We build and rent out harvesting machines for greenhouse cucumber growers, about 30 a year. Picking takes most of a grower's labour, and pickers are hard to find. We need a wheeled robot that runs on the heating pipes between two crop rows, reaches fruit on both sides with an arm that swings in the horizontal plane, cuts it and lays it in the grower's own crate.

The pipes lie on the floor and end at a concrete path. One person must be able to move the robot to the next row, even with a flat battery. The air is damp, leaves and sap fall on everything, and the pipes are often wet. People walk in the lanes.

| Need | Target or limit |
|---|---|
| Pipes | 32 mm across, centres 640 mm apart |
| Crate | 630 × 400 × 220 mm, 15 kg of fruit |
| Fruit | up to 0.5 kg, 20 to 50 mm thick |
| Reach from lane centre, each side | 800 mm |
| Stalk height above floor | 550 to 1,150 mm |
| Width and length, arm folded | 800 and 1,250 mm |
| Height, at its tallest | 2,000 mm |
| Mass, empty | 80 kg |
| Travel speed, either way | 250 mm/s |
| Time per fruit, robot standing | 15 s |
| Supply | 24 V, 150 W on average, 5 h a charge |
| Person ahead in the lane | drives stop at 1.3 m |
| Parts and assembly | 15,000 dollars |

# The design

**What the numbers ask for**

At the limits I move 80 kg plus 15 kg of fruit. Reaching 0.3 m/s in 0.5 s takes 95 × 0.6 = 57 N, and rolling at 3 % about 28 N more, so 85 N at the wheels. The arm holds 0.5 kg far out to one side. Its weight and the load make about 28 N m at the shoulder, against 62 × 9.81 × 0.32 = 195 N m holding the robot on its pipes. It won't tip.

**Fitting crate, tower and arm into the lane**

The crate lies across the front and the tower stands at the rear, with the arm between them. Carried ahead of the nose instead of over the chassis, the crate would add some 320 mm to a length of 1,135 and break the 1,250 limit. The crate's front is raised 10°, so fruit rolls toward the arm.

The frame is 20 mm slotted aluminium profile, 316 mm wide. A welded frame would be stiffer, but needs a jig and straightening. Profile is sawn, drilled and bolted, which suits 30 a year and the cost aim.

**An arm that doesn't fight gravity**

The arm has to swing in the horizontal plane, so its axes stand upright: the bearings carry the 28 N m, and the motors only accelerate. Links of 442 and 290 mm and a hand of 178 mm reach 910 mm. Folded, the arm stays behind the front bumper.

The stretched arm's inertia is about 1.7 kg m², estimated from its masses. Reaching 90°/s in 0.5 s needs 1.7 × 3.14 = 5.3 N m. A 30 W motor with a 10:1 gear gives 1 N m at 250 rpm. Two belt stages, 20:60 and 18:72, multiply it by 12; I rate the joint at 8 N m and limit it to 10. Strain-wave gears would be more compact, but cost more than belts, so belts serve the price. The same motor turns the wrist through 20:54.

Each main joint is a hollow 25 mm stainless shaft in two bearings 49 mm apart: 28 / 0.049 = 570 N on each at the shoulder. Cables pass through its 17 mm bore. The upper link is two milled 6061 plates joined by dowelled webs, and the forearm a single plate. Every arm motor has a brake and an absolute encoder, so the arm holds without power and needs no homing.

**Lifting 9 kg without dropping it**

Carriage, arm and fruit weigh about 87 N. A belt lift is cheap, but a broken belt drops the arm. I use a 16 mm ball screw of 20 mm lead. At 300 mm/s it turns at 900 rpm, where 0.6 N m gives about 170 N. This lead runs back under load, so the motor has a power-off brake.

Two 9 mm ball guides carry the moment. With the arm straight ahead that is about 35 N m over blocks 66 mm apart, or 265 N a block. The 800 mm stroke fits a single stage; a telescopic lift would be lower, but the 2 m limit doesn't need it.

**Pipes, concrete and a flat battery**

The treads are 160 mm across and 28 wide between sloping flanges, which leave about 2.6 mm of play on each side of a pipe. The wheels are turned acetal. The rear pair is driven and wears polyurethane tyres for wet pipes.

The 100 W gear motor gives 10.3 N m. Through 20:14 and an 80 mm radius that is 184 N before losses; I rate the drive at 150. With half of 84 kg on the rear axle and a wet friction of 0.4, the tyres pass 165 N, nearly twice the need.

On concrete, rear discs 204 mm across and a small castor carry the robot, with the front flanges 7 mm clear. A braked axle would lock the rear wheels, so each is driven by an 8 mm plunger that can be drawn. The wheels then turn freely and separately, and one person steers by the handle.

**Stopping for people**

A range sensor at each end opens the safety relay at 1,500 mm; one on the nose alone would miss anybody behind. The reset button on the back is within the rear sensor's reach, so it only arms the relay, which closes when both sensors have seen the lane free for 5 s. Before anything moves, the side lamps flash for another 5 s. If the lane isn't free within 30 s, the button must be pressed again.

Stop buttons are on the back and on both sides. With one side only, somebody in the lane beside the other would have to reach round the tower.

Bumpers at both ends have 50 mm of stroke. From 300 mm/s, tower first, the robot needs 2 mm to trip, 15 in 50 ms of delay and 23 to brake at 0.2 g: 40 mm.

At the front the bar must lead the crate by the whole stopping distance, which is 30 mm from 250 mm/s. With the bars 90 mm out from the frame the lead would be only 20.7 mm, enough for 190 mm/s. So they stand 110 mm out, and the lead is 40.7 mm. I keep one set of bumper pieces for both ends, which makes the length 1,135.

**Holding and cutting one cucumber**

A 15 mm cup, 13 mm inside its lip, pulls about 8 N at 0.6 bar of vacuum, but at a friction of 0.5 it holds only 4 N against sliding, less than the fruit's 4.9. So it draws the fruit in, and two fingers carry it. One servo turns both. On a 50 mm fruit it presses 1.5 / 0.1015 / 2 = 7.4 N a finger, and two pads at 0.5 hold 7.4 N.

Scissors cut the stalk 28 mm from their pivot with 1.8 / 0.028 = 64 N. A 50 mm fruit puts the stalk at 38 mm, which leaves 47 N.

**How 30 sets are made**

Skins and most sheet brackets are laser-cut 5052, bent where needed; the travel motor's bracket is stainless. Most loaded arm and lift pieces are milled 6061, so they need flat faces and inside corners that a cutter can reach. The arm's covers and cable troughs are printed PA12 with walls mostly of 2.5 mm. Moulds for so many different covers would not repay at 30 sets a year.

Motors, belts, guides, screw, battery, bearings and sensors are bought.

**Cables, assembly and service**

A cable chain beside the lift carries power with CAN, the camera lead and a vacuum hose. Its bow climbs half the stroke, to 1,782 mm. In the links, troughs keep the lines off pulleys and shafts.

The base goes together first, with axles and travel drive, then tower, electronics plate, panels and lift. The upper link and forearm are built on the bench and screwed on from below; hand, skins, wheels and crate rack follow. The battery goes in last through a gasketed hatch, the way it is changed. The middle rear panel carries no wires and opens the electrics.

**Check against the brief**

- Pipes and crate: met. The treads' centres are 640 mm apart, and the crate has 634 mm between its stops. The loaded crate rests on two bearers: 81 N × 292 mm / 4 / 700 mm³ = 8 MPa in each, where the profile yields at some 170.
- Fruit: size met, with pads opening from about 17 to 58 mm. Grip and cut are to be tested on wet fruit and tough stalks.
- Reach: met, 910 mm.
- Stalk height: met, 480 to 1,280 mm. The lowest fruit is taken beside the tower, because the crate's rim is in the way further forward.
- Width and length: met, 717 mm over the wheel screws and 1,135.
- Height: met, 1,782 mm.
- Mass: met on estimate. My budget is 62 kg, but the pieces add up to nearer 69; it must be weighed.
- Travel speed: met, 300 mm/s tower first and 250 crate first.
- Time per fruit: to be tested. Two swings of 150° at 2.2 s, two lifts of 600 mm at 2.5 s and 2 s for the hand make 11.4 s, without vision.
- Supply: to be tested. 25.6 V × 30 Ah / 150 W = 5.1 h uses the whole charge. Aged to 80 %, the battery lasts 5 h only up to 123 W, so it must be larger unless the measured average is that low.
- Person ahead: set at 1,500 mm either way, to be tested.
- Moving it by hand: not shown. Rolling takes about 3 % of 84 kg, or 25 N, but the wheels must also climb up to 10 mm onto the pipes. At a square pipe end that takes about 230 N at the rear pair, hard for one person, so a ramp has to be designed for the pipe ends, then tested.
- Damp, leaves and sap: not shown. Covers, skirts and gaskets shed drips, but floor, fan and arm have open vents and the ball screw isn't stainless. Sealing and rust protection have to be worked out, then tried in the wet.
- Cost: not costed. Profile, belts, shared bumpers, and printed covers serve it. Prices and assembly hours must be added up against the 15,000 dollars before release.

Weak spots: the range sensors see nobody beside the robot. Protecting hands that reach in from there is missed: the scissors need a guard too narrow for a finger, and the shape that still lets crooked stalks in has to be worked out and tested. A harmless arm speed has to be found by test, which may cost time per fruit. The hand can't tilt, so fruit is let go upright and topples into the crate; whether that bruises it must be tested.

The model that follows has no such guard yet. Guard and arm speed protect people beside the robot, and hold up its release.

design.py (build123d, millimetres) builds the pieces and their assembly, and ends with product, the parts list, where each made piece names the folder of its shop programs. Part 1 of 6:

FILE: design.py
"""Rail-running cucumber harvester: a chassis on two pipes, a lift on its tower, a SCARA arm and a hand that sucks, grips and cuts."""

from collections import defaultdict
from contextlib import contextmanager
from functools import cache
from math import acos, asin, atan2, copysign, cos, degrees, pi, radians, sin, tan

from build123d import *


LEFT, RIGHT, BACK, FRONT, UP, DOWN = (1, 0, 0), (-1, 0, 0), (0, 1, 0), (0, -1, 0), (0, 0, 1), (0, 0, -1)
SIDES = (1, -1)  # left and right, as the robot faces
CUT = Mode.SUBTRACT
SKIN, SHEET, PLATE = 1.52, 1.9, 3.04  # stock gauges
WALL = 2.5  # printed covers
PITCH = {2: 0.4, 2.5: 0.45, 3: 0.5, 4: 0.7, 5: 0.8, 6: 1, 8: 1.25, 12: 1.75}
CORE = {2: 1.6, 2.5: 2.05, 3: 2.5, 4: 3.3, 5: 4.2, 6: 5, 8: 6.8, 12: 10.2}
CLEAR = {2: 2.4, 2.5: 2.9, 3: 3.4, 4: 4.5, 5: 5.5, 6: 6.6, 8: 9}
SINK = {2: 4.4, 2.5: 5.2, 3: 6.2, 4: 7.8, 5: 9.5, 6: 11, 8: 14}
CLINCH = {3: (4.2, 6.3, 1.5), 4: (5.4, 7.9, 2)}  # hole, body and height of a self-clinching nut
PILOT = 2.3  # for 2.9 tapping screws
LEAD_IN, PRESS = 0.5, 0.02  # bearing seats are N7; a dowel's holes are reamed as much under in one piece, and over in the other
GROMMET_D, GROMMET_SLOT = 10, (30, 14)  # holes for cables
PLUG_HOLE = 14

# Running gear
RAIL_D, RAIL_WALL, RAIL_X, RAIL_FROM, RAIL_LENGTH = 32, 1.2, 320, -150, 1000
WHEELBASE, FLANGE_D, TREAD_D, WHEEL_W, TREAD_W, RIM_W = 600, 200, 160, 60, 28, 9
AXLE_Z = RAIL_D + TREAD_D / 2
WHEEL_X = RAIL_X - WHEEL_W / 2
DISH_D, DISH, POCKET_R, POCKET_DEPTH, SPOKES = 180, 3, (48, 73), 42, 6
HUB_CIRCLE, HUB_D, SPIGOT_D, SPIGOT, HUB_LENGTH = 74, 94, 40, 10, 22
DISC_D, DISC_W, DISC_GAP, DISC_WEB, DISC_RIM, COUNT_R, COUNT_HOLES = 204, 31, 9, 6, 5, 83, 12
TYRE_T = 4  # on the driven rear wheels
AXLE_D, KEY, KEY_LENGTH = 20, 6, 25  # DIN 6885 key
KEYWAYS = {2: (1.2, 1), KEY: (3.5, 2.8)}  # a key's width: its keyway's depth in shaft and hub
WHEEL_FACE, WHEEL_NIP, WHEEL_FLOAT = WHEEL_X + WHEEL_W - DISH, 0.5, 0.3  # the end washers clamp the front wheels, and leave the rear ones free
HUB_BUSH_D, HUB_BUSH_BORE, HUB_BUSH_LENGTH, HUB_BUSH_FLANGE = 23, 20.2, 20, (30, 1.5)  # the rear wheels' plain bushes, whose bore closes as they are pressed in
CLUTCH_R, CLUTCH_W, CLUTCH_T, CLUTCH_HOLES = 56, 34, 10, 4  # the arms that drive the rear wheels
PLUNGER_THREAD, PLUNGER_LENGTH, PLUNGER_PIN, PLUNGER_STROKE = 12, 24, 8, 8  # their index plungers
KEY_X, DRIVE_X, DRIVE_KEY_X, SPROCKETS = WHEEL_X - 4, 92, 82, (20, 14)
TAKE_UP, WEAR_STRIP, WEAR_STRIP_Y = (3, 14), (20, 160, 2), 505  # the motor slides so far toward the axle and away from it; the strip under the chain
TRAVEL_SPEED = {"crate first": 250, "tower first": 300}  # mm/s, as set in the travel driver
BLOCK_W, BLOCK_SCREW = 86, 35  # bearing blocks
DRIVE_Y, DRIVE_Z, DRIVE_FACE, DRIVE_CIRCLE = 138, 127, 62, 104  # 90 mm gearhead
BATTERY, BATTERY_X, BATTERY_Y = (160, 330, 104), -10, 395
BATTERY_POSTS = [(BATTERY_X + s * x, BATTERY_Y + t * y) for x, y in ((40, BATTERY[1] / 2 + 5.5), (BATTERY[0] / 2 + 5.5, 135)) for s in SIDES for t in SIDES]
CASTOR_TRAIL, CASTOR_LOW, CASTOR_D, CASTOR_W = 14, 6, 50, 24
CASTOR_HOLES = [(s * 23, t * 15) for s in SIDES for t in SIDES]  # it swivels under the travel motor

# Frame of 20 mm slotted profile, slot 6
BAR, BAR_CORE, SLOT_DEPTH = 20, 4.2, 6
FRAME_X = 148
INSIDE, OUTSIDE = FRAME_X - BAR / 2, FRAME_X + BAR / 2
LOW_Z, HIGH_Z, NOSE_Y, TAIL_Y, MAST_Y = 58, 168, -140, 730, 586
NOSE_TOP, TAIL_TOP, TOWER_TOP, LEDGE_Z = 218, 1104, 1266, 407
FLOOR_Z, DECK_Z, TOWER_FRONT = LOW_Z + BAR / 2, HIGH_Z + BAR / 2, MAST_Y - BAR / 2
FLOOR_BARS = (-90, DRIVE_Y - 50, DRIVE_Y + 50, BATTERY_Y, 690)
TOWER_BARS, TAIL_BARS, TIE_Z = (740, 962), (440, TAIL_TOP - BAR / 2), 1074
RAMP_FROM, RAMP_ANGLE, RAMP_LENGTH = 335, 21, 350
RAMP_BAR_Z = DECK_Z + (MAST_Y - RAMP_FROM) * tan(radians(RAMP_ANGLE)) - BAR / 2 / cos(radians(RAMP_ANGLE))
RAMP_SCREW = (MAST_Y - RAMP_FROM) / cos(radians(RAMP_ANGLE)) - BAR / 2 * tan(radians(RAMP_ANGLE))

# Skins and panels
SKIN_LOW, SKIN_HIGH, SKIN_STEP, ROOF_KNEE = 46, 194, 393, 599
SKIN_SCREWS = [(-118, LOW_Z), (562, LOW_Z), (MAST_Y, 278), (MAST_Y, 382), *((MAST_Y + BAR, z) for z in (402, 738, 1074, 1233)),
               *((TAIL_Y, z) for z in (95, 380, 402, 735, 1071)), (235, LOW_Z), (235, HIGH_Z)]
NOSE_W, NOSE_NOTCH = 290, (90, 106, 150)
NOSE_SCREWS = [(s * 131, z) for s in SIDES for z in (LOW_Z, NOSE_TOP - BAR / 2)]
BACK_SEAMS, FUSE_Z = (330, 985, 1078), 200  # the top edges of back plate, back panel and switch panel
SKIRT, SKIRT_ANGLE, SKIRT_RISE, SKIRT_X = 20, 20, 6, 152  # the sheet above each of those edges is bent out over it
ROOF_SEAL, ROOF_SEAL_FROM, ROOF_SEAL_SQUEEZE = (4, 175, 6), 33, 1
HANDLE_X, HANDLE_H, HANDLE_BAR, HANDLE_FOOT = 90, 48, 16, 9.5
TAIL_SCREWS, BACK_SCREWS, SWITCH_SCREWS = ([(s * FRAME_X, z) for s in SIDES for z in heights] for heights in ((85, 305), (350, 555, 760, 960), (1002, 1056)))
BAFFLE_Y, BAFFLE_Z, BAFFLE_SCREWS = 604, (284.5, 386.5), (310, 376)
CORNER_T, CORNER_SCREW = 3, LEDGE_Z - BAR - BAFFLE_SCREWS[1]
DECK_SCREWS, HATCH_SCREWS = ([(s * FRAME_X, y) for s in SIDES for y in row] for row in ((-100, 70), (210, 310)))
WELL_X, WELL_Y, HATCH_LAP, GASKET_T, GASKET_SET = 124, (180, 558), 12, 1, 0.8  # the deck's opening over battery and chain; its gasket, free and squeezed
FLOOR_SCREWS = [(s * 115, y) for s in SIDES for y in (FLOOR_BARS[0], FLOOR_BARS[-1])]
DRIVE_SCREWS, BRIDGE_SCREWS = ([(x, y) for x in row for y in FLOOR_BARS[1:3]] for row in ((78, 104), (-28, 28)))
STRAP_X, ROOF_X, RAMP_X = 113, 110, 100
DECK_LIP = 15
PANEL_X = (20.5, INSIDE)
PANEL_SCREWS = [*((125, z) for z in (LEDGE_Z + BAR / 2, *TOWER_BARS, TOWER_TOP - BAR / 2)), *((28, z) for z in TOWER_BARS)]
PORT, GROMMETS, GLANDS, CHAIN_PORT = (103, 889), ((83, 938), (83, 770)), ((75, 439), (104, 439)), (125, 1006)
POST_COVER, POST_SCREW_Z = (117, 156, 276, 372), 286
GUARD_Y, GUARD_SCREWS, GUARD_EYE, GUARD_SENSOR = 15, (20, 40), (37, 11), ((58, 2), (58, 20))
SENSOR_OUT, SENSOR_DOWN = 40, 13  # the rail sensor looks at the pipe 110 ahead of the wheel
LAMP_Y, LAMP_Z, LAMP_HOLES, PICKUP = -65, 186, 80, (630, 190)
RANGE_Z, RANGE_W, RANGE_PIVOT, RANGE_SCREW = 185, 79, 18, 22
REAR_RANGE_X = 100  # the rear range sensor stands beside the fuses
ROW_CAMERA_Z = 838
LIMIT_PORT, CAMERA_PORT, FLOOR_PORT, DECK_PORT_X = (-50, 452), (129.5, ROW_CAMERA_Z + 12), (126, GUARD_Y + 8), 124

# Bumpers
BUMPER_Z, BUMPER_D, BUMPER_LENGTH, BUMPER_REACH, BUMPER_X = 129, 25.4, 610, 110, 108
ROD_D, ROD_BORE, BUSH_D, BUSH_OUT, BUSH_IN = 12, 6.7, 21, 25, 32  # LMHP12L ball bushings
BUSH_FLANGE, BUSH_SCREW = (42, 27, 6), 16  # their flanges: diameter, across the flats, thickness
BEAM_H, BEAM_SCREW, BUMPER_TRAVEL, SWITCH_X, SWITCH_HEAD, SWITCH_GAP = 44, 14, 50, 70, 16, 1
SWITCH_Y = BUSH_IN - SWITCH_GAP - SWITCH_HEAD
SLEEVE_D, SLEEVE_FROM, SPRING_SEAT = 36, 100, 76
BAR_THREAD, TIE_ROD = (6, 16), 160

# Crate and its rack: v runs back along the crate's bottom, from its front edge
CRATE, CRATE_WALL, CRATE_EDGE, CRATE_TILT = (630, 400, 220), 2.5, (-232, 274), 10
BEARER_X, BEARER_FROM, RACK_W, RACK_KNEE, RACK_BRACKET_X = 120, 10, 634, 228, 50
RACK_BAR_V = CRATE[1] - BAR / 2
CRATE_SWITCH, CRATE_SWITCH_X, CRATE_SWITCH_SCREW, CRATE_PORT_X = (40, 16, 18), -50, 10, -100
RACK_TIE_V = (NOSE_Y + BAR / 2 - CRATE_EDGE[0]) * cos(radians(CRATE_TILT)) + (CRATE_EDGE[1] - RACK_KNEE) * sin(radians(CRATE_TILT)) - BAR / 2

# Lift: its origin lies on the screw, at the top of the foot block
LIFT_Y, LIFT_Z, LIFT_W, LIFT_FRONT, LIFT_BASE, LIFT_BACK, LIFT_FOOT, LIFT_TOP = 525, 550, 72, -25, 25, 31, -50, 1018
LIFT_RANGE, SIDE_SLOT, CARRIAGE_Z, CARRIAGE_H, WING_X, CHEEK_X = (-400, 400), (-2, 4), 975, 110, 50.5, 41
GUIDE_X, GUIDE_FROM, GUIDE_LENGTH, RUNNER_Z = 22, 20, 960, (22, 88)  # 9 mm ball guides
GUIDE_SCREWS, GUIDE_W, GUIDE_SEAT = (10, *range(70, GUIDE_LENGTH, 80)), 9, LIFT_BASE + 1
LEAD, SCREW_D, NUT_D, NUT_BLOCK, NUT_FLANGE, BUFFER = 20, 16, 28, 36, 10, 10  # 1620 ball screw
NUT_SCREWS = [(19 * cos(radians(a)), 19 * sin(radians(a))) for a in (30, 150, 210, 330)]
LOWER_STOP = CARRIAGE_Z - LIFT_Z + LIFT_RANGE[0] - BUFFER
UPPER_STOP = CARRIAGE_Z - LIFT_Z + CARRIAGE_H + NUT_BLOCK + NUT_FLANGE + LIFT_RANGE[1] + BUFFER
LIFT_BOLTS = [(s * 10, z - LIFT_Z) for s in SIDES for z in (*TOWER_BARS, TOWER_TOP - BAR / 2)]
LIFT_STAYS, LIFT_SINK = [(s * 10, 50) for s in SIDES], 1
FOOT_BOLTS, TOP_BOLTS = [(s * 21, -38) for s in SIDES], [(s * 24, LIFT_TOP - 14) for s in SIDES]
END_COVERS, END_COVER_H, END_COVER_SCREWS = (2, 884), 114, (24, 90)
COVER_SCREWS = [(s * 26, z) for s in SIDES for z in (LOWER_STOP / 2, UPPER_STOP + 3.5)]
CAP_HOLES = [(s * 14, 14) for s in SIDES]
FOOT_SCREWS = [(s * 14, -13) for s in SIDES]
LIMIT_Z, CHEEK_SCREWS = (14, 914), (15, 55, 95)
CHAIN_H, CHAIN_W, CHAIN_PITCH, CHAIN_TURN, CHAIN_LEG, CHAIN_BOW, CHAIN_END, CHAIN_Y, CHAIN_FOOT = 25, 52, 29, 36, 17, 5, 58, 533, 986
CHAIN_R = CHAIN_PITCH / 2 / tan(radians(CHAIN_TURN / 2))
CHAIN_PAD = 2  # the end brackets stand proud of the links
CHAIN_X = WING_X + CHAIN_PAD + CHAIN_H / 2 + CHAIN_R
CHAIN_OUTER = 2 * CHAIN_X - WING_X
CHAIN_SCREWS, GUIDE_POSTS, CHAIN_GUIDE_TOP = ((-17, 24), (-1, 24)), (1110, 1225), 1427

# Arm: each link's origin lies on its joint, in its underside
SHOULDER_Y, LINK_Z, UPPER, FORE_Z, FORE, HAND_Z, GRASP = 432, 995, 442, 938, 290, 920, 178
LINK_W, DRUM_D, LINK_LOW, LINK_HIGH, LINK_HEEL, LINK_SEAM, RIDGE_H, RIDGE_W = 84, 92, 65, 97, 85, -283, 100, 50
FORE_W, FORE_H, FORE_DRUM_H, FORE_TIP, BULGE_DEPTH, BULGE_W, BULGE_END, BULGE_BLEND = 60, 46, 55, 42, 59, 52, 160, 10
SHELF_Z, SHELF_H, UPRIGHT_Y, UPRIGHT_T = 958, 25, 484, 10
SHELF_W, SHELF_SCREWS, SHELF_DOWELS = 84, [(x, 14) for x in (-33, -11, 11, 33)], [(s * 22, 14) for s in SIDES]
SHOULDER_SWING, ELBOW_SWING, WRIST_SWING, OVERRUN = 100, 180, 150, 5  # degrees each way; elbow and wrist meet their stops so much further on
STOP_PIN_R, STOP_PIN_D, STOP_PAD = 36, 8, (9, 14, 3)  # the shoulder's stop
DOG_R, DOG_D, TAB_W, TAB_PIN_R, WRIST_PIN_R = 27, 6, 8, 35, 19  # the elbow's and the wrist's
PLATE_W, PLATE_T, WEB_H, WEB_T, WEB_X, WEB_SPAN = 76, 9.5, 37, 8, 34, (-385, -35)
DECK = WALL + PLATE_T + WEB_H
WEB_SCREWS, WEB_DOWELS = (-45, -125, -230, -300, -375), (-55, -365)
DOWEL_SLOT_LENGTH, DOWEL_SLOT_W = 6, 4.04  # in the link's plates, for the webs' ISO 2338 dowels at the elbow's end
COUNTER_Y, MOTOR_Y, WRIST_MOTOR_Y = (-85, -255), (-145, -195), 132  # shoulder, elbow
IDLER_D, IDLERS = 20, ((16.8, -50), (10.2, -295))  # they tension the second belts; their screws lie clear of the first stage
JOINT_D, JOINT_BORE, JOINT_FLANGE, JOINT_CIRCLE, WRIST_D, WRIST_BORE = 25, 17, 56, 43, 20, 15
MOTOR_TEETH, COUNTER_TEETH, PINION_TEETH, JOINT_TEETH, WRIST_TEETH, BELT_PITCH = 20, 60, 18, 72, 54, 3  # 3GT
FIRST_BELT_W, SECOND_BELT_W, PULLEY_SPARE = 6, 15, 3
FIRST_BELT_Z, SECOND_BELT_Z, WRIST_BELT_Z = 69, 34.5, 24
MOTOR_SHAFT_D, COUNTER_D, PULLEY_KEY, PULLEY_KEY_LENGTH, MOTOR_KEY_Z = 6, 8, 2, 14, 17  # DIN 6885 keys
REAR_POSTS, FRONT_POSTS = [(s * 31, y) for s in SIDES for y in (-20, -170)], [(s * 31, y) for s in SIDES for y in (-320, -415)]
TRAY_SLOTS, TRAY_HOLES = ([(s * 27, y) for s in SIDES for y in row] for row in ((-62,), (-290, -392)))
TRAY_SCREWS, TRAY_SLOT_LENGTH = [*TRAY_SLOTS, *TRAY_HOLES], 5.5
LID_POSTS, HULL_SCREWS = [(s * 22.5, y) for s in SIDES for y in (55, 185)], [*((s * 32, 0) for s in SIDES), *((s * 22.5, 235) for s in SIDES)]
DRUM_POSTS, LID_SEAM, UNION_AT = [(s * 30, 17) for s in SIDES] + [(0, -34.5)], 48, (10, 94)
SPINE_T, HUB_BOARD, HUB_Y, HUB_HOLES = 16, (34, 92), -348, [(s * 13, t * 42) for s in SIDES for t in SIDES]
MOTOR_D, MOTOR_LENGTH, MOTOR_HOLES = 44, 54, [(s * 12.5, t * 12.5) for s in SIDES for t in SIDES]
LINK_LANE_Z, FORE_LANE_Z = 88, 41  # the cables' height where they cross the belt drives
TROUGH_T, TROUGH_RIM, TROUGH_LIP, TROUGH_POST_D, TROUGH_SLOT = 1.5, 4, 1, 9, (8, 4)  # the troughs that carry them there
LINK_TROUGH_W, LINK_TROUGH_Y, LINK_TROUGH_Z, LINK_TROUGH_POSTS = 40, (-285, -70), LINK_LANE_Z - 2.5, [(s * 26, y) for s in SIDES for y in (-128, -212)]
FORE_TROUGH_W, FORE_TROUGH_Y, FORE_TROUGH_Z, FORE_TROUGH_POSTS = 36, (108, 170), FORE_LANE_Z - 2, [(s * 22.5, 163) for s in SIDES]

# Hand: its origin lies on the wrist, in the top of the hand plate
HAND_W, CUTTER_BOX, GRIP_BOX, HAND_PLATE_T = 42, (85, 167, -38, 7.5), (48, 132, -75.6, -42), 16
BLADE_Y, BLADE_LENGTH, BLADE_BEVEL, FINGER_Y, FINGER_X, FINGER_Z, FINGER_T, CUP_Z = 150, 55, 30, 86.5, 8, -75.3, 5, -61
HOUSING_SCREWS, WRIST_CIRCLE, HAND_LANE = [(s * 10.5, y) for s in SIDES for y in (92, 103)], 25, 3.8
CAP_SCREWS, SOLE_SCREWS, BLADE_SCREWS = [(s * 17.7, y) for s in SIDES for y in (120, 158)], [(-10, 67), (0, 108)], [(s * 17.7, 140) for s in SIDES]
CAMERA_POSTS, CAMERA_SCREWS, CAMERA_Y = [(s * 16.5, y) for s in SIDES for y in (-13, 34)], [(0, -8), (0, 37)], 29
FRUIT_D, FRUIT_LENGTH, FRUIT_TOP = 30, 210, -46

# Electronics in the tower: name: (x, z, width, height, depth, grams)
UNITS = {"Vision computer": (-50, 1045, 130, 100, 55, 650), "Router": (70, 1045, 75, 80, 25, 130),
         "Converter": (75, 815, 60, 75, 30, 220), "Vacuum pump": (-80, 815, 45, 90, 50, 280), "Vacuum valve": (-33, 815, 40, 60, 35, 110), "Water trap": (5, 815, 24, 60, 30, 35),
         "Lift driver": (85, 650, 55, 110, 55, 250), "Travel driver": (20, 650, 55, 110, 55, 300), "Safety relay": (-100, 640, 23, 150, 60, 230),
         "Contactor": (-68, 650, 30, 70, 55, 190), "Fuse block": (-60, 520, 90, 55, 35, 180)}
UNITS |= {f"{name} 2": (x, *UNITS[name][1:]) for name, x in (("Contactor", -32), ("Fuse block", 55))}
UNIT_Y = MAST_Y + BAR / 2 + SHEET
MOUNT_SCREWS = [*((s * 110, z) for s in SIDES for z in TOWER_BARS), (-110, LEDGE_Z + BAR / 2), (20, LEDGE_Z + BAR / 2)]
CONTROL_BOARD, CONTROL_AT, CONTROL_HOLES = (150, 76), (-10, 914), [(x, t * y) for x, y in ((-70, 33), (0, 9), (70, 33)) for t in SIDES]
BUTTONS = {name: (x, 1032) for name, x in (("Stop button", 100), ("Reset button", 52), ("Back-off button", 12))}
ISOLATOR_AT, CHARGE_AT, FAN_AT, FAN_HOLES = (-30, 272), (30, 272), (-70, 1032), 50
SIDE_STOP, PANEL_HOLE = (640, 1130), 22.5  # a stop button in each side skin; IEC 60947 panel holes


# ---------------------------------------------------------------- features, for use inside BuildPart


def block(x0, x1, y0, y1, z0, z1, mode=Mode.ADD):
    with Locations(((x0 + x1) / 2, (y0 + y1) / 2, (z0 + z1) / 2)):
        Box(abs(x1 - x0), abs(y1 - y0), abs(z1 - z0), mode=mode)


def rods(points, way, d, length, mode=Mode.ADD):
    with Locations(*[Plane(Vector(p), z_dir=way) for p in points]):
        Cylinder(d / 2, length, align=(Align.CENTER, Align.CENTER, Align.MIN), mode=mode)


def holes(points, way, d, depth):
    rods(points, way, d, depth, CUT)


def cones(points, way, d0, d1, length):
    with Locations(*[Plane(Vector(p), z_dir=way) for p in points]):
        Cone(d0 / 2, d1 / 2, length, align=(Align.CENTER, Align.CENTER, Align.MIN), mode=CUT)


def tapped(points, way, d, depth):
    """Blind threads: the core hole runs three pitches further."""
    holes(points, way, d, depth)
    holes(points, way, CORE[d], depth + 3 * PITCH[d])


def reamed(points, way, d, depth):
    """Blind holes into which dowels are pressed: the drill runs 1 further."""
    holes(points, way, d - PRESS, depth)
    holes(points, way, d - 0.2, depth + 1)


def sunk(points, way, d, depth, head):
    """Clearance holes with counterbores."""
    holes(points, way, CLEAR[d], depth)
    holes(points, way, SINK[d], head)


def countersunk(points, way, d, depth, below=0):
    """For ISO 10642 heads, flush or so far below the face."""
    holes(points, way, CLEAR[d], depth)
    cones(points, way, 2.24 * d + 2 * below, 0, 1.12 * d + below)


def seat(at, way, d, depth):
    """A bore that fits, with its lead-in."""
    holes([at], way, d, depth)
    cones([at], way, d + 2 * LEAD_IN, d, LEAD_IN)


def level(points, z):
    return [(x, y, z) for x, y in points]


def upright(points, y):
    return [(x, y, z) for x, z in points]


def on(frame, *points):
    return [tuple((frame * Pos(p)).position) for p in points]


def circle_of(d, count, start=0.0):
    return [(d / 2 * cos(radians(start + 360 * k / count)), d / 2 * sin(radians(start + 360 * k / count))) for k in range(count)]


def shape(points, plane=Plane.XY, r=0.0):
    """A polygon, its corners rounded."""
    with BuildSketch(plane) as sketch:
        Polygon(*points, align=None)
        if r:
            fillet(sketch.vertices(), r)
    return sketch.sketch


def prism(points, plane, length, r=0.0, mode=Mode.ADD):
    extrude(shape(points, plane, r), amount=length, dir=plane.z_dir, mode=mode)


def slab(x0, x1, y0, y1, plane, length, r=0.0, mode=Mode.ADD):
    prism([(x0, y0), (x1, y0), (x1, y1), (x0, y1)], plane, length, r, mode)


def slots(points, length, width, angle, plane, depth):
    with BuildSketch(plane) as sketch:
        with Locations(*points):
            SlotOverall(length, width, rotation=angle)
    extrude(sketch.sketch, amount=depth, dir=plane.z_dir, mode=CUT)


def turned(profile, mode=Mode.ADD):
    """A body of revolution about z, from (radius, z) points."""
    revolve(shape(profile, Plane.XZ), Axis.Z, mode=mode)


def folded(path, t, plane, length):
    """Bent sheet: path is one face, the metal lies to its left, and the inside radius is one thickness."""
    points = [Vector(p) for p in path]
    normals = [Vector(0, 0, 1).cross(b - a).normalized() for a, b in zip(points, points[1:])]
    pairs = list(zip([normals[0], *normals], [*normals, normals[-1]]))
    back = [p + (m + n) * (t / (1 + m.dot(n))) for p, (m, n) in zip(points, pairs)]
    with BuildSketch(plane) as sketch:
        Polygon(*[(p.X, p.Y) for p in points + back[::-1]], align=None)
        for p, q, (m, n) in list(zip(points, back, pairs))[1:-1]:
            for corner, r in zip((p, q), (2 * t, t) if m.cross(n).Z > 0 else (t, 2 * t)):
                fillet(sketch.vertices().sort_by_distance(corner)[0], r)
    extrude(sketch.sketch, amount=length, dir=plane.z_dir)


def at_z(z):
    return Plane.XY.offset(z)


def at_x(x):
    return Plane.YZ.offset(x)


def at_y(y):
    """Sketches in x and z, and extrudes toward the front."""
    return Plane.XZ.offset(-y)


def other_hand(piece):
    with BuildPart() as part:
        add(mirror(piece, Plane.YZ, mode=Mode.PRIVATE))
    return part.part


# ---------------------------------------------------------------- standard parts

HEX_KEY = {2: 1.5, 2.5: 2, 3: 2.5, 4: 3, 5: 4, 6: 5, 8: 6}


def socket(top, flats, depth):
    prism(circle_of(flats / cos(pi / 6), 6), at_z(top - depth), depth, mode=CUT)


def shank(d, length):
    return [(0, -length), (0.39 * d, -length), (d / 2, 0.12 * d - length)]


def make_cap_screw(d, length):
    head = {2: 3.8, 2.5: 4.5, 3: 5.5, 4: 7, 5: 8.5, 6: 10, 8: 13}[d] / 2
    with BuildPart() as part:
        turned([*shank(d, length), (d / 2, 0), (head, 0), (head, 0.9 * d), (head - 0.09 * d, d), (0, d)])
        socket(d, HEX_KEY[d], 0.55 * d)
    return part.part


def make_button_screw(d, length):
    head, high = {3: 5.7, 4: 7.6, 5: 9.5, 6: 10.5}[d] / 2, 0.55 * d
    with BuildPart() as part:
        turned([*shank(d, length), (d / 2, 0), (head, 0), (head, 0.15 * high), (0.9 * head, 0.4 * high), (0.41 * head, high), (0, high)])
        socket(high, {3: 2, 4: 2.5, 5: 3, 6: 4}[d], 0.6 * high)
    return part.part


def make_flat_screw(d, length):
    with BuildPart() as part:
        turned([*shank(d, length), (d / 2, -0.62 * d), (1.12 * d, 0), (0, 0)])
        socket(0, {3: 2, 4: 2.5, 5: 3}[d], 0.44 * d)
    return part.part


def make_set_screw(d, length):
    with BuildPart() as part:
        turned([*shank(d, length), (d / 2, 0), (0, 0)])
        socket(0, d / 2, 0.39 * length)
    return part.part


def make_tapping_screw(d, length):
    with BuildPart() as part:
        turned([(0, -length), (0.1 * d, -length), (d / 2, 0.8 * d - length), (d / 2, 0), (0.95 * d, 0), (0.95 * d, 0.48 * d), (0.62 * d, 0.83 * d), (0, 0.83 * d)])
        block(-0.45 * d, 0.45 * d, -0.3, 0.3, 0.4 * d, d, CUT)
        block(-0.3, 0.3, -0.45 * d, 0.45 * d, 0.4 * d, d, CUT)
    return part.part


def make_nut(d, flats, high):
    with BuildPart() as part:
        prism(circle_of(flats / cos(pi / 6), 6), Plane.XY, high)
        holes([(0, 0, 0)], UP, d, high)
    return part.part


def make_lock_nut(d, flats, high):
    with BuildPart() as part:
        add(make_nut(d, flats, high))
        turned([(d / 2, high), (0.47 * flats, high), (0.47 * flats, high + 1.8), (d / 2, high + 1.8)])
    return part.part


def make_tie_rod():
    with BuildPart() as part:
        turned([*shank(BAR_THREAD[0], TIE_ROD), (BAR_THREAD[0] / 2, 0), (0, 0)])
    return part.part


def make_pin(d, length):
    with BuildPart() as part:
        turned([(0, 0), (0.4 * d, 0), (d / 2, 0.1 * d), (d / 2, length - 0.1 * d), (0.4 * d, length), (0, length)])
    return part.part


def make_ring(bore, d, length):
    """Washers, spacers, and springs at their fitted length."""
    with BuildPart() as part:
        turned([(bore / 2, 0), (d / 2, 0), (d / 2, length), (bore / 2, length)])
    return part.part


BEARINGS = {"6004": (20, 42, 12), "6805": (25, 37, 7), "2008": (20, 36, 8), "6001": (12, 28, 8), "6000": (10, 26, 8), "688": (8, 16, 5)}


def make_inner_ring(size):
    bore, d, width = BEARINGS[size]
    outer = (bore + 0.32 * (d - bore)) / 2
    with BuildPart() as part:
        turned([(bore / 2, 0.3), (bore / 2 + 0.3, 0), (outer, 0), (outer, width), (bore / 2 + 0.3, width), (bore / 2, width - 0.3)])
    return part.part


def make_outer_ring(size):
    bore, d, width = BEARINGS[size]
    inner = (bore + 0.32 * (d - bore)) / 2 + 0.2
    with BuildPart() as part:
        turned([(inner, 0), (d / 2 - 0.3, 0), (d / 2, 0.3), (d / 2, width - 0.3), (d / 2 - 0.3, width), (inner, width)])
    return part.part


def make_slot_nut(d):
    """For slot 6; a sprung ball keeps it where it is slid. Its origin lies in the profile's face, and x runs along the slot."""
    with BuildPart() as part:
        half = [(2.9, -0.6), (2.9, -2), (4.8, -2), (4.8, -3.6), (3.2, -5.2)]
        prism([*half, *((-y, z) for y, z in half[::-1])], at_x(-5), 10)
        holes([(0, 0, 0)], DOWN, d, 6)
        rods([(3.8, 0, -5.2)], DOWN, 2, SLOT_DEPTH - 5.2)
    return part.part


def make_insert(d, length):
    with BuildPart() as part:
        turned([(d / 2, -length), (d / 2 + 0.5, -length), (d / 2 + 0.5, 0), (d / 2, 0)])
    return part.part


def make_clinch_nut(d):
    hole, body, high = CLINCH[d]
    with BuildPart() as part:
        turned([(d / 2, -0.9), (hole / 2, -0.9), (hole / 2, 0), (body / 2, 0), (body / 2, high), (d / 2, high)])
    return part.part


def make_key(width, length):
    with BuildPart() as part:
        with BuildSketch():
            SlotOverall(length, width)
        extrude(amount=width)
    return part.part


def key_floor(d, key):
    """How far from a shaft's axis its key lies."""
    return d / 2 - KEYWAYS[key][0]


def hub_keyway(d, key, z0, z1):
    block(0, d / 2 + KEYWAYS[key][1], -key / 2, key / 2, z0, z1, CUT)


def make_collar():
    """Its nose touches a bearing's inner ring only."""
    with BuildPart() as part:
        turned([(AXLE_D / 2, 0), (13, 0), (13, 2), (17.5, 2), (17.5, 12), (AXLE_D / 2, 12)])
        holes([(0, 0, 7)], LEFT, 5, 18)
    return part.part


def tip_radius(teeth):
    return teeth * BELT_PITCH / pi / 2 - 0.38


def make_pulley(teeth, belt, bore, hub_d, hub, set_d, flanged=False, set_ways=(LEFT,), pin=None, key=0):
    """A timing pulley, its origin in the belt's middle plane and its hub toward -z; pin is (x, y, diameter) of a stop pin. Over a key, the set screw takes up its play."""
    r, width = tip_radius(teeth), belt + PULLEY_SPARE
    with BuildPart() as part:
        with BuildSketch(at_z(-width / 2)):
            Circle(r)
            with PolarLocations(r - 0.08 * BELT_PITCH, teeth, start_angle=180 / teeth):
                Circle(0.29 * BELT_PITCH, mode=CUT)
        extrude(amount=width)
        if flanged:
            rods([(0, 0, -width / 2), (0, 0, width / 2 - 0.8)], UP, 2 * r + 3.6, 0.8)
        if hub:
            rods([(0, 0, -width / 2)], DOWN, hub_d, hub)
        holes([(0, 0, width / 2)], DOWN, bore, width + hub)
        if key:
            hub_keyway(bore, key, -width / 2 - hub, width / 2)
        for way in set_ways:
            holes([(0, 0, -(width + hub) / 2 if hub else 0)], way, set_d, max(r, hub_d / 2) + 1)
        if pin:
            holes([(*pin[:2], width / 2)], DOWN, pin[2] - PRESS, width)
    return part.part


def loop(wheels, extra):
    """The area within a band round wheels (x, y, radius), listed anticlockwise; one with a negative radius presses on it from outside."""
    rims = [(Vector(x, y), r + extra) for x, y, r in wheels]
    normals = [degrees(atan2((b - a).Y, (b - a).X) - acos((r - s) / (b - a).length)) for (a, r), (b, s) in zip(rims, rims[1:] + rims[:1])]
    arcs = []
    for k, (centre, r) in enumerate(rims):
        wrap = (normals[k] - normals[k - 1]) % copysign(360, r)
        arcs.append([centre + Vector(r, 0).rotate(Axis.Z, normals[k - 1] + wrap * t) for t in (0, 0.5, 1)])
    with BuildSketch(mode=Mode.PRIVATE) as sketch:
        with BuildLine():
            for arc, following in zip(arcs, arcs[1:] + arcs[:1]):
                ThreePointArc(*arc)
                Line(arc[2], following[0])
        make_face()
    return sketch.sketch


def band(wheels, inner, outer, z, width):
    extrude(Pos(0, 0, z) * (loop(wheels, outer) - loop(wheels, inner)), amount=width, dir=UP)


def make_belt(pulleys, width, idler=None):
    """A toothed belt's back, round pulleys (y, teeth) on the y axis."""
    back = 0.35 * BELT_PITCH
    with BuildPart() as part:
        band([(0, y, tip_radius(teeth)) for y, teeth in pulleys] + ([(*idler, -IDLER_D / 2 - back)] if idler else []), 0, back, -width / 2, width)
    return part.part


def make_idler_post():
    """It hangs under a plate, which lies on z = 0, and carries its roller on sealed bearings."""
    with BuildPart() as part:
        turned([(0, -24.5), (5, -24.5), (5, -22.7), (4, -22.7), (4, -6.3), (6, -6.3), (6, 0), (0, 0)])
        holes([(0, 0, 0)], DOWN, 4, 9)
    return part.part


def make_idler_roller():
    with BuildPart() as part:
        turned([(4.05, -22.5), (IDLER_D / 2, -22.5), (IDLER_D / 2, -6.5), (4.05, -6.5)])
    return part.part


LINK_PITCH, ROLLER_D, SPROCKET_W = 9.525, 6.35, 5.3  # ISO 606, 06B-1


def pitch_radius(teeth):
    return LINK_PITCH / 2 / sin(pi / teeth)


def make_sprocket(teeth, bore, hub_d, set_d):
    """Its origin lies in the chain's middle plane, and its hub toward -z, with a set screw over the key."""
    with BuildPart() as part:
        with BuildSketch(at_z(-SPROCKET_W / 2)):
            Circle(pitch_radius(teeth) + 2)
            with PolarLocations(pitch_radius(teeth) + 0.3, teeth):
                Circle(ROLLER_D / 2 + 0.35, mode=CUT)
        extrude(amount=SPROCKET_W)
        rods([(0, 0, -SPROCKET_W / 2)], DOWN, hub_d, 20)
        holes([(0, 0, -25)], UP, bore, 30)
        hub_keyway(bore, KEY, -25, 5)
        holes([(0, 0, -16)], LEFT, set_d, hub_d)
    return part.part


def make_roller_chain(distance):
    """From the axle's sprocket at the origin to the motor's along x."""
    wheels = [(x, 0, pitch_radius(teeth)) for x, teeth in zip((0, distance), SPROCKETS)]
    with BuildPart() as part:
        band(wheels, 2, 4.1, -5.5, 11)
        for z in (-5.5, 2.9):
            band(wheels, -4.1, 2, z, 2.6)
    return part.part


def make_gear_shaft(d, length, key, key_length, key_z):
    """A gearhead's output, with a keyway; its origin lies in the mounting face."""
    with BuildPart() as part:
        rods([(0, 0, -12)], UP, d, length + 12)
        slots([(0, key_z)], key_length, key, 90, at_x(key_floor(d, key)), key)
    return part.part


def make_motor_shaft(d, length, flat):
    """The moving part of a motor: its origin lies in the mounting face."""
    with BuildPart() as part:
        rods([(0, 0, -12)], UP, d, length + 12)
        block(flat, d, -d, d, 4, length, CUT)
    return part.part


def make_proximity_switch(sideways=False):
    """It lies on z = 0, its head at the origin, and senses metal within 2.5 of a face in the head's end or flank."""
    with BuildPart() as part:
        slab(0, 24, -4, 4, Plane.XY, 12, 1)
        sunk([(SWITCH_HEAD, 0, 12)], DOWN, 3, 12, 3)
        holes([(4.5, 4, 6) if sideways else (0, 0, 6)], FRONT if sideways else LEFT, 5.5, 0.2)
    return part.part


def make_buffer():
    """A rubber stop on an M4 stud."""
    with BuildPart() as part:
        turned([(0, -6), (2, -6), (2, 0), (4, 0), (4, BUFFER - 1), (3, BUFFER), (0, BUFFER)])
    return part.part


def make_gland():
    with BuildPart() as part:
        turned([(3.3, -8), (6, -8), (6, 5.5), (8.35, 5.5), (8.35, 16), (6, 22), (3.3, 22)])
        prism(circle_of(15 / cos(pi / 6), 6), Plane.XY, 3.5)
        holes([(0, 0, 0)], UP, 6.6, 4)
    return part.part


def make_grommet(length, width):
    """It lines a cable's hole or slot; its rim lies on z = 0."""
    with BuildPart() as part:
        for grow, z, high, mode in ((4, 0, 1.5, Mode.ADD), (0, -4.5, 4.5, Mode.ADD), (-2.4, -4.5, 6, CUT)):
            with BuildSketch(at_z(z)):
                SlotOverall(length + grow, width + grow) if length > width else Circle((width + grow) / 2)
            extrude(amount=high, mode=mode)
    return part.part


def make_plug(d, hole):
    """A blanking grommet with a rolled rim."""
    with BuildPart() as part:
        turned([(0, -3), (hole / 2 - 0.5, -3), (hole / 2, -2.4), (hole / 2, 0), (d / 2, 0), (d / 2 - 1, 2.5), (d / 2 - 4, 2.5), (d / 2 - 5.5, 0.5), (0, 0.5)])
    return part.part


# ---------------------------------------------------------------- frame


def bar_outline(cells):
    """A 20 x 20 or 20 x 40 profile with its slots; the cells lie along y."""
    slot = [(-3, 0), (-3, 2), (-6, 2), (-6, 3), (-3, SLOT_DEPTH), (3, SLOT_DEPTH), (6, 3), (6, 2), (3, 2), (3, 0)]
    points = []
    for turn in range(4):
        count, out = (cells, BAR / 2) if turn % 2 == 0 else (1, cells * BAR / 2)
        side = [(out, 1 - count * BAR / 2), *((out - deep, centre + along) for centre in bar_cores(count) for along, deep in slot), (out, count * BAR / 2 - 1)]
        for _ in range(turn):
            side = [(-y, x) for x, y in side]
        points += side
    return points


def bar_cores(cells):
    return [(k - (cells - 1) / 2) * BAR for k in range(cells)]


BAR_VOID = [(8, -2), (8, 2), (6, 2), (3, 5.2), (-3, 5.2), (-6, 2), (-8, 2), (-8, -2), (-6, -2), (-3, -5.2), (3, -5.2), (6, -2)]
RACK = Location((0, *CRATE_EDGE), (-CRATE_TILT, 0, 0))
BLOCK_SCREWS = [y + s * BLOCK_SCREW for y in (0, WHEELBASE) for s in SIDES]
BEAM_SCREWS = [BUMPER_Z + s * BEAM_SCREW for s in SIDES]
RAIL_SPAN = TAIL_Y - NOSE_Y - BAR


def along(origin, way, across=LEFT):
    return Location(Plane(origin, x_dir=across, z_dir=way))


def side_bars(s):
    """One side of the frame: place, length, cells, tapped ends, and the screws that pass through, each with the side of its head."""
    x, out, hand = s * FRAME_X, (s, 0, 0), "left" if s > 0 else "right"
    mast_heights = (RAMP_BAR_Z, LEDGE_Z - BAR / 2, LEDGE_Z + BAR / 2, *TOWER_BARS)
    return {
        f"Nose post {hand}": (along((x, NOSE_Y, LOW_Z - BAR / 2), UP), NOSE_TOP - LOW_Z + BAR / 2, 1, (),
                              [*(((x, NOSE_Y, z), FRONT) for z in (LOW_Z, HIGH_Z)), *(((x, NOSE_Y, z), out) for z in (LOW_Z + BAR, *BEAM_SCREWS, NOSE_TOP - BAR / 2))]),
        f"Bottom rail {hand}": (along((x, NOSE_Y + BAR / 2, LOW_Z), BACK), RAIL_SPAN, 1, (0, 1),
                                [*(((x, y, LOW_Z), out) for y in FLOOR_BARS), *(((x, y, LOW_Z), DOWN) for y in BLOCK_SCREWS)]),
        f"Top rail {hand}": (along((x, NOSE_Y + BAR / 2, HIGH_Z), BACK), RAIL_SPAN, 1, (0, 1),
                             [*(((x, y, HIGH_Z), UP) for y in BLOCK_SCREWS), *(((x, y, HIGH_Z), DOWN) for y in (MAST_Y, MAST_Y + BAR))]),
        f"Mast {hand}": (along((x, MAST_Y + BAR / 2, DECK_Z), UP), TOWER_TOP - BAR - DECK_Z, 2, (0, 1),
                         [*(((x, MAST_Y, z), out) for z in mast_heights), ((x, MAST_Y, TIE_Z), FRONT)]),
        f"Tail post {hand}": (along((x, TAIL_Y, LOW_Z - BAR / 2), UP), TAIL_TOP - LOW_Z + BAR / 2, 1, (),
                              [*(((x, TAIL_Y, z), BACK) for z in (LOW_Z, HIGH_Z, TIE_Z)), *(((x, TAIL_Y, z), out) for z in (*BEAM_SCREWS, *TAIL_BARS))]),
    }


BARS = {
    **side_bars(1), **side_bars(-1),
    "Cross bar": (Location(), 2 * INSIDE, 1, (0, 1), []),
    "Wide cross bar": (Location(), 2 * INSIDE, 2, (0, 1), []),
    "Tower tie": (Location(), TAIL_Y - MAST_Y - 2 * BAR, 1, (0, 1), []),
    "Top bar": (along((-OUTSIDE, MAST_Y, TOWER_TOP - BAR / 2), LEFT, BACK), 2 * OUTSIDE, 1, (), [((s * FRAME_X, MAST_Y, TOWER_TOP - BAR / 2), UP) for s in SIDES]),
    "Backbone": (along((0, TOWER_FRONT - BAR / 2, LEDGE_Z - BAR), UP, BACK), TOWER_TOP - LEDGE_Z + BAR, 2, (), []),
    "Bearer": (along((BEARER_X, BEARER_FROM, -BAR / 2), BACK), RACK_BAR_V - BAR / 2 - BEARER_FROM, 1, (1,), [((BEARER_X, RACK_TIE_V, -BAR / 2), LEFT)]),
    "Rack tie": (Location(), 2 * BEARER_X - BAR, 1, (0, 1), []),
    "Rack bar": (along((-RACK_W / 2, RACK_BAR_V, -BAR / 2), LEFT, BACK), RACK_W, 1, (0, 1), [((s * BEARER_X, RACK_BAR_V, -BAR / 2), BACK) for s in SIDES]),
}
END_THREAD = 15


def bar_holes(name):
    """A bar's cross holes in its own frame: mouth, way in, depth, and whether a head is sunk there."""
    place, _, cells, _, screws = BARS[name]
    own = Plane(place)
    if name == "Backbone":
        return [(own.to_local_coords(Vector(x, TOWER_FRONT - BAR, z + LIFT_Z)), Vector(LEFT), BAR, False) for x, z in LIFT_BOLTS]
    ways = [own.to_local_coords(own.origin - Vector(out)) for _, out in screws]
    return [(own.to_local_coords(Vector(p) + Vector(out) * BAR / 2), way, BAR * (cells if abs(way.Y) > 0.5 else 1), True) for (p, out), way in zip(screws, ways)]


def make_bar(name):
    _, length, cells, ends, _ = BARS[name]
    cores = [(0, y) for y in bar_cores(cells)]
    with BuildPart() as part:
        with BuildSketch():
            Polygon(*bar_outline(cells), align=None)
            with Locations(*cores):
                Circle(BAR_CORE / 2, mode=CUT)
            if cells == 2:
                Polygon(*BAR_VOID, align=None, mode=CUT)
        extrude(amount=length, dir=UP)
        for end in ends:
            holes(level(cores, end * length), DOWN if end else UP, 5, END_THREAD)
        rows = defaultdict(list)
        for mouth, way, depth, head in bar_holes(name):
            rows[tuple(round(v) for v in way), depth, head].append(mouth)
        for (way, depth, head), mouths in rows.items():
            holes(mouths, way, CLEAR[5], depth)
            if head:
                holes(mouths, way, 9, SLOT_DEPTH)
    return part.part


def make_end_cap():
    with BuildPart() as part:
        slab(-BAR / 2, BAR / 2, -BAR / 2, BAR / 2, Plane.XY, 1.5, 1)
        rods([(0, 0, 0)], DOWN, BAR_CORE + 0.4, 5)
        holes([(0, 0, 1.5)], DOWN, 2.5, 4)
    return part.part

def make_corner_bracket():
    """Its origin lies in its outside corner, and its legs run along x and y."""
    with BuildPart() as part:
        prism([(0, 0), (BAR, 0), (BAR, CORNER_T), (CORNER_T, BAR), (0, BAR)], at_z(-8.5), 17)
        block(CORNER_T, BAR, CORNER_T, BAR, -6.5, 6.5, CUT)
        holes([(CORNER_SCREW, 0, 0)], BACK, CLEAR[4], CORNER_T)
        holes([(0, CORNER_SCREW, 0)], LEFT, CLEAR[4], CORNER_T)
    return part.part


# ---------------------------------------------------------------- running gear


def make_rail():
    """A pipe with closed ends."""
    with BuildPart() as part:
        add(make_ring(RAIL_D - 2 * RAIL_WALL, RAIL_D, RAIL_LENGTH))
        rods([(0, 0, 0), (0, 0, RAIL_LENGTH - RAIL_WALL)], UP, RAIL_D, RAIL_WALL)
        holes([(0, 0, RAIL_LENGTH)], DOWN, 4, RAIL_WALL)  # vent
    return part.part


WHEEL_RIM = [(FLANGE_D / 2 - 1, 0), (FLANGE_D / 2, 1), (FLANGE_D / 2, RIM_W), (TREAD_D / 2, (WHEEL_W - TREAD_W) / 2),
             (TREAD_D / 2, (WHEEL_W + TREAD_W) / 2), (FLANGE_D / 2, WHEEL_W - RIM_W), (FLANGE_D / 2, WHEEL_W - 1), (FLANGE_D / 2 - 1, WHEEL_W)]
TYRE_GROOVE = [(TREAD_D / 2 - TYRE_T, (WHEEL_W + s * TREAD_W) / 2) for s in (-1, 1)]
HUB_BOLTS = circle_of(HUB_CIRCLE, 4, 45)


def wheel_bore(front):
    """The front wheels clear their axle; the rear ones run on it when their plungers are drawn."""
    r = AXLE_D / 2 + (0.25 if front else 0.1)
    return [(DISH_D / 2, WHEEL_W), (DISH_D / 2 - DISH, WHEEL_W - DISH), (r, WHEEL_W - DISH), (r, SPIGOT + 0.5), (SPIGOT_D / 2, SPIGOT + 0.5), (SPIGOT_D / 2, 1), (SPIGOT_D / 2 + 1, 0)]


def make_wheel(front):
    """Its origin lies in the inner face. The front wheels are bolted from outside; the rear ones, which drive and have tyres, through their discs."""
    with BuildPart() as part:
        turned((WHEEL_RIM if front else WHEEL_RIM[:4] + TYRE_GROOVE + WHEEL_RIM[4:]) + wheel_bore(front))
        with BuildSketch(at_z(WHEEL_W - DISH - POCKET_DEPTH)) as pockets:
            Circle(POCKET_R[1] if front else POCKET_R[1] - TYRE_T)
            Circle(POCKET_R[0], mode=CUT)
            with PolarLocations(FLANGE_D / 4, SPOKES, start_angle=15):
                Rectangle(FLANGE_D / 2, 7, mode=CUT)
            fillet(pockets.vertices(), 6.5)
        extrude(amount=POCKET_DEPTH, mode=CUT)
        if front:
            holes(level(HUB_BOLTS, 0), UP, CLEAR[8], WHEEL_W)
        else:
            tapped(level(HUB_BOLTS, 0), UP, 8, 22)
    return part.part


def make_tyre():
    """An endless band, stretched over the flange into its groove."""
    return make_ring(TREAD_D - 2 * TYRE_T, TREAD_D, TREAD_W)


HUB_SPIGOT = [(SPIGOT_D / 2 - 0.02, 0), (SPIGOT_D / 2 - 0.02, SPIGOT - 1), (SPIGOT_D / 2 - 1, SPIGOT)]
DISC_BACK = -DISC_GAP - DISC_WEB
CLUTCH_BACK = DISC_BACK - HUB_BUSH_FLANGE[1] - KEY_LENGTH
KEYWAY_TO = AXLE_D / 2 + KEYWAYS[KEY][1]


def hub_bore(d, back):
    return [(d / 2 + LEAD_IN, SPIGOT), (d / 2, SPIGOT - LEAD_IN), (d / 2, back + LEAD_IN), (d / 2 + LEAD_IN, back)]


HUB_PROFILE = [(19, -HUB_LENGTH), (20, 1 - HUB_LENGTH), (20, -12), (HUB_D / 2, -12), (HUB_D / 2, 0), *HUB_SPIGOT, *hub_bore(AXLE_D, -HUB_LENGTH)]
DISC_PROFILE = [(DISC_D / 2 - DISC_RIM, DISC_BACK), (DISC_D / 2 - DISC_RIM, -DISC_GAP - DISC_W), (DISC_D / 2 - 1, -DISC_GAP - DISC_W), (DISC_D / 2, 1 - DISC_GAP - DISC_W),
                (DISC_D / 2, -DISC_GAP - 1), (DISC_D / 2 - 1, -DISC_GAP), (HUB_D / 2, -DISC_GAP), (HUB_D / 2, 0), *HUB_SPIGOT, *hub_bore(HUB_BUSH_D, DISC_BACK)]


def make_front_hub():
    with BuildPart() as part:
        turned(HUB_PROFILE)
        hub_keyway(AXLE_D, KEY, -HUB_LENGTH, SPIGOT)
        holes(level(HUB_BOLTS, 0), DOWN, 8, 12)
    return part.part


def make_floor_disc():
    """The rear wheel's hub. It stands proud of the flanges, to run on concrete. Its outer ring of holes is counted for distance; a plunger in one of the inner four drives it."""
    with BuildPart() as part:
        turned(DISC_PROFILE)
        holes(level(HUB_BOLTS, 0), DOWN, CLEAR[8], -DISC_BACK)
        holes(level(circle_of(2 * COUNT_R, COUNT_HOLES), -DISC_GAP), DOWN, 12, DISC_WEB)
        holes(level(circle_of(2 * CLUTCH_R, CLUTCH_HOLES), -DISC_GAP), DOWN, PLUNGER_PIN + 0.2, DISC_WEB)
    return part.part


def make_hub_bush():
    """Its origin lies under its flange, which takes the wheel's side thrust."""
    (d, t), bore, r = HUB_BUSH_FLANGE, HUB_BUSH_BORE / 2, (HUB_BUSH_D + 0.08) / 2
    with BuildPart() as part:
        turned([(bore, -t), (d / 2, -t), (d / 2, 0), (r, 0), (r, HUB_BUSH_LENGTH - 1), (r - LEAD_IN, HUB_BUSH_LENGTH), (bore, HUB_BUSH_LENGTH)])
    return part.part


def make_clutch_arm(broached=True):
    """It is keyed to the rear axle inside a disc, and carries the plunger that drives it."""
    with BuildPart() as part:
        with BuildSketch():
            with Locations((CLUTCH_R / 2, 0)):
                SlotCenterToCenter(CLUTCH_R, CLUTCH_W)
        extrude(amount=KEY_LENGTH)
        block(CLUTCH_W / 2 + 2, CLUTCH_R + CLUTCH_W, -CLUTCH_W, CLUTCH_W, CLUTCH_T, KEY_LENGTH, CUT)  # the heads of the wheel's screws pass here
        seat((0, 0, 0), UP, AXLE_D, KEY_LENGTH)
        if broached:
            hub_keyway(AXLE_D, KEY, 0, KEY_LENGTH)
        holes([(CLUTCH_R, 0, 0)], UP, PLUNGER_THREAD, CLUTCH_T)
    return part.part


def make_plunger_body():
    """Its origin lies under its hexagon."""
    with BuildPart() as part:
        turned([*shank(PLUNGER_THREAD, PLUNGER_LENGTH), (PLUNGER_THREAD / 2, 0), (0, 0)])
        prism(circle_of(14 / cos(pi / 6), 6), Plane.XY, 10)
        holes([(0, 0, -PLUNGER_LENGTH)], UP, PLUNGER_PIN + 0.02, 10 + PLUNGER_STROKE)
        holes([(0, 0, 10)], DOWN, 5.1, 10 + PLUNGER_LENGTH)
    return part.part


def make_plunger_pin():
    """Its spring keeps it in the disc."""
    r, tip = (PLUNGER_PIN - 0.04) / 2, -PLUNGER_LENGTH - PLUNGER_STROKE
    with BuildPart() as part:
        turned([(0, tip), (r - LEAD_IN, tip), (r, tip + LEAD_IN), (r, 10 - PLUNGER_LENGTH), (2.5, 10 - PLUNGER_LENGTH), (2.5, 10), (7, 10), (7, 19), (10.5, 23), (10.5, 26), (8, 28), (0, 28)])
    return part.part


def axle_keys(driven):
    """Left, right, and the sprocket's."""
    x = WHEEL_X + CLUTCH_BACK + KEY_LENGTH / 2
    return (x, -x, DRIVE_KEY_X) if driven else (KEY_X, -KEY_X)


def make_axle(driven):
    """It lies along x, its keyways up."""
    end = WHEEL_FACE + (WHEEL_FLOAT if driven else -WHEEL_NIP)
    with BuildPart() as part:
        rods([(-end, 0, 0)], LEFT, AXLE_D - 0.02, 2 * end)
        slots([(x, 0) for x in axle_keys(driven)], KEY_LENGTH, KEY, 0, at_z(key_floor(AXLE_D, KEY)), KEY)
        for s in SIDES:
            tapped([(s * end, 0, 0)], (-s, 0, 0), 8, 20)
    return part.part


def make_axle_washer():
    return make_ring(CLEAR[8], 32, PLATE)


def make_bearing_block():
    """A post between the rails."""
    low, high = FLOOR_Z - AXLE_Z, HIGH_Z - BAR / 2 - AXLE_Z
    with BuildPart() as part:
        slab(-BLOCK_W / 2, BLOCK_W / 2, low, high, Plane.XY, 16)
        holes([(0, 0, 0)], UP, 36, 16)
        seat((0, 0, 0), UP, 42 - PRESS, 12)
        slots([(0, low + 11), (0, high - 12)], 52, 9, 0, Plane.XY, 16)
        slots([(s * 33, 1) for s in SIDES], 42, 9, 90, Plane.XY, 16)
        tapped([(s * BLOCK_SCREW, low, BAR / 2) for s in SIDES], BACK, 5, 14)
        tapped([(s * BLOCK_SCREW, high, BAR / 2) for s in SIDES], FRONT, 5, 14)
    return part.part


def make_travel_motor():
    """Gearhead, motor and brake."""
    with BuildPart() as part:
        slab(-45, 45, -45, 45, at_z(-60), 60, 5)
        rods([(0, 0, -60)], DOWN, 86, 50)
        rods([(0, 0, -110)], DOWN, 74, 48)
        rods([(0, 0, 0)], UP, 40, 3)
        block(40, 56, -16, 16, -104, -70)
        holes([(0, 0, 3)], DOWN, 18.1, 15)
        holes(level(circle_of(DRIVE_CIRCLE, 4, 45), 0), DOWN, 8, 16)
    return part.part


def make_motor_bracket():
    """Its origin lies on the floor, under the gearhead's face."""
    axis, (slacken, tighten) = DRIVE_Z - FLOOR_Z - SKIN, TAKE_UP
    with BuildPart() as part:
        folded([(0, axis + 47), (0, 0), (52, 0)], PLATE, at_y(59 + tighten), 118 + slacken + tighten)
        block(-1, 9, 50, 60 + tighten, -1, 2 * axis, CUT)  # the battery passes here
        holes([(0, 0, axis)], LEFT, 41, PLATE)
        holes([(0, y, axis + z) for y, z in circle_of(DRIVE_CIRCLE, 4, 45)], LEFT, CLEAR[8], PLATE)
        slots([(x - DRIVE_FACE, y - DRIVE_Y + (tighten - slacken) / 2) for x, y in DRIVE_SCREWS], slacken + tighten + CLEAR[5], CLEAR[5], 90, Plane.XY, PLATE)
    return part.part


def make_wear_strip():
    """A chain that has worn slack rides on it, clear of the floor and the strap."""
    w, length, t = WEAR_STRIP
    with BuildPart() as part:
        slab(-w / 2, w / 2, -length / 2, length / 2, Plane.XY, t)
    return part.part


CASTOR_Z = CASTOR_LOW + CASTOR_D / 2
CASTOR_CROWN = CASTOR_D / 2 + 3.5


def make_castor_bridge():
    """It lies on the floor, and takes the castor's load to two cross bars."""
    with BuildPart() as part:
        slab(-40, 40, FLOOR_BARS[1] - BAR / 2, FLOOR_BARS[2] + BAR / 2, Plane.XY, PLATE, 4)
        holes(level(BRIDGE_SCREWS, 0), UP, CLEAR[5], PLATE)
        holes([(x, DRIVE_Y + y, 0) for x, y in CASTOR_HOLES], UP, CLEAR[4], PLATE)
    return part.part


def make_castor_plate():
    """With the rear discs, the castor carries the robot over concrete, the front flanges 7 clear."""
    race = FLOOR_Z - CASTOR_Z - CASTOR_CROWN - 0.1
    with BuildPart() as part:
        slab(-30, 30, -22, 22, at_z(-2), 2, 4)
        rods([(0, 0, 0)], DOWN, 38, race)
        holes([(0, 0, -race)], UP, 20.1, 5)
        holes(level(CASTOR_HOLES, 0), DOWN, CLEAR[4], 2)
    return part.part


def make_castor_fork():
    """Its origin lies on its axle."""
    x, top = CASTOR_W / 2 + 1, CASTOR_CROWN
    with BuildPart() as part:
        rods([(0, CASTOR_TRAIL, top)], DOWN, 40, 2.5)
        rods([(0, CASTOR_TRAIL, top)], UP, 20, 5)
        for start in (x, -x - 2):
            prism([(CASTOR_TRAIL - 13, top - 1), (CASTOR_TRAIL + 13, top - 1), (7, -7), (-8, -7), (-8, 5)], at_x(start), 2)
        rods([(-x - 4, 0, 0)], LEFT, 6, 2 * x + 8)
    return part.part
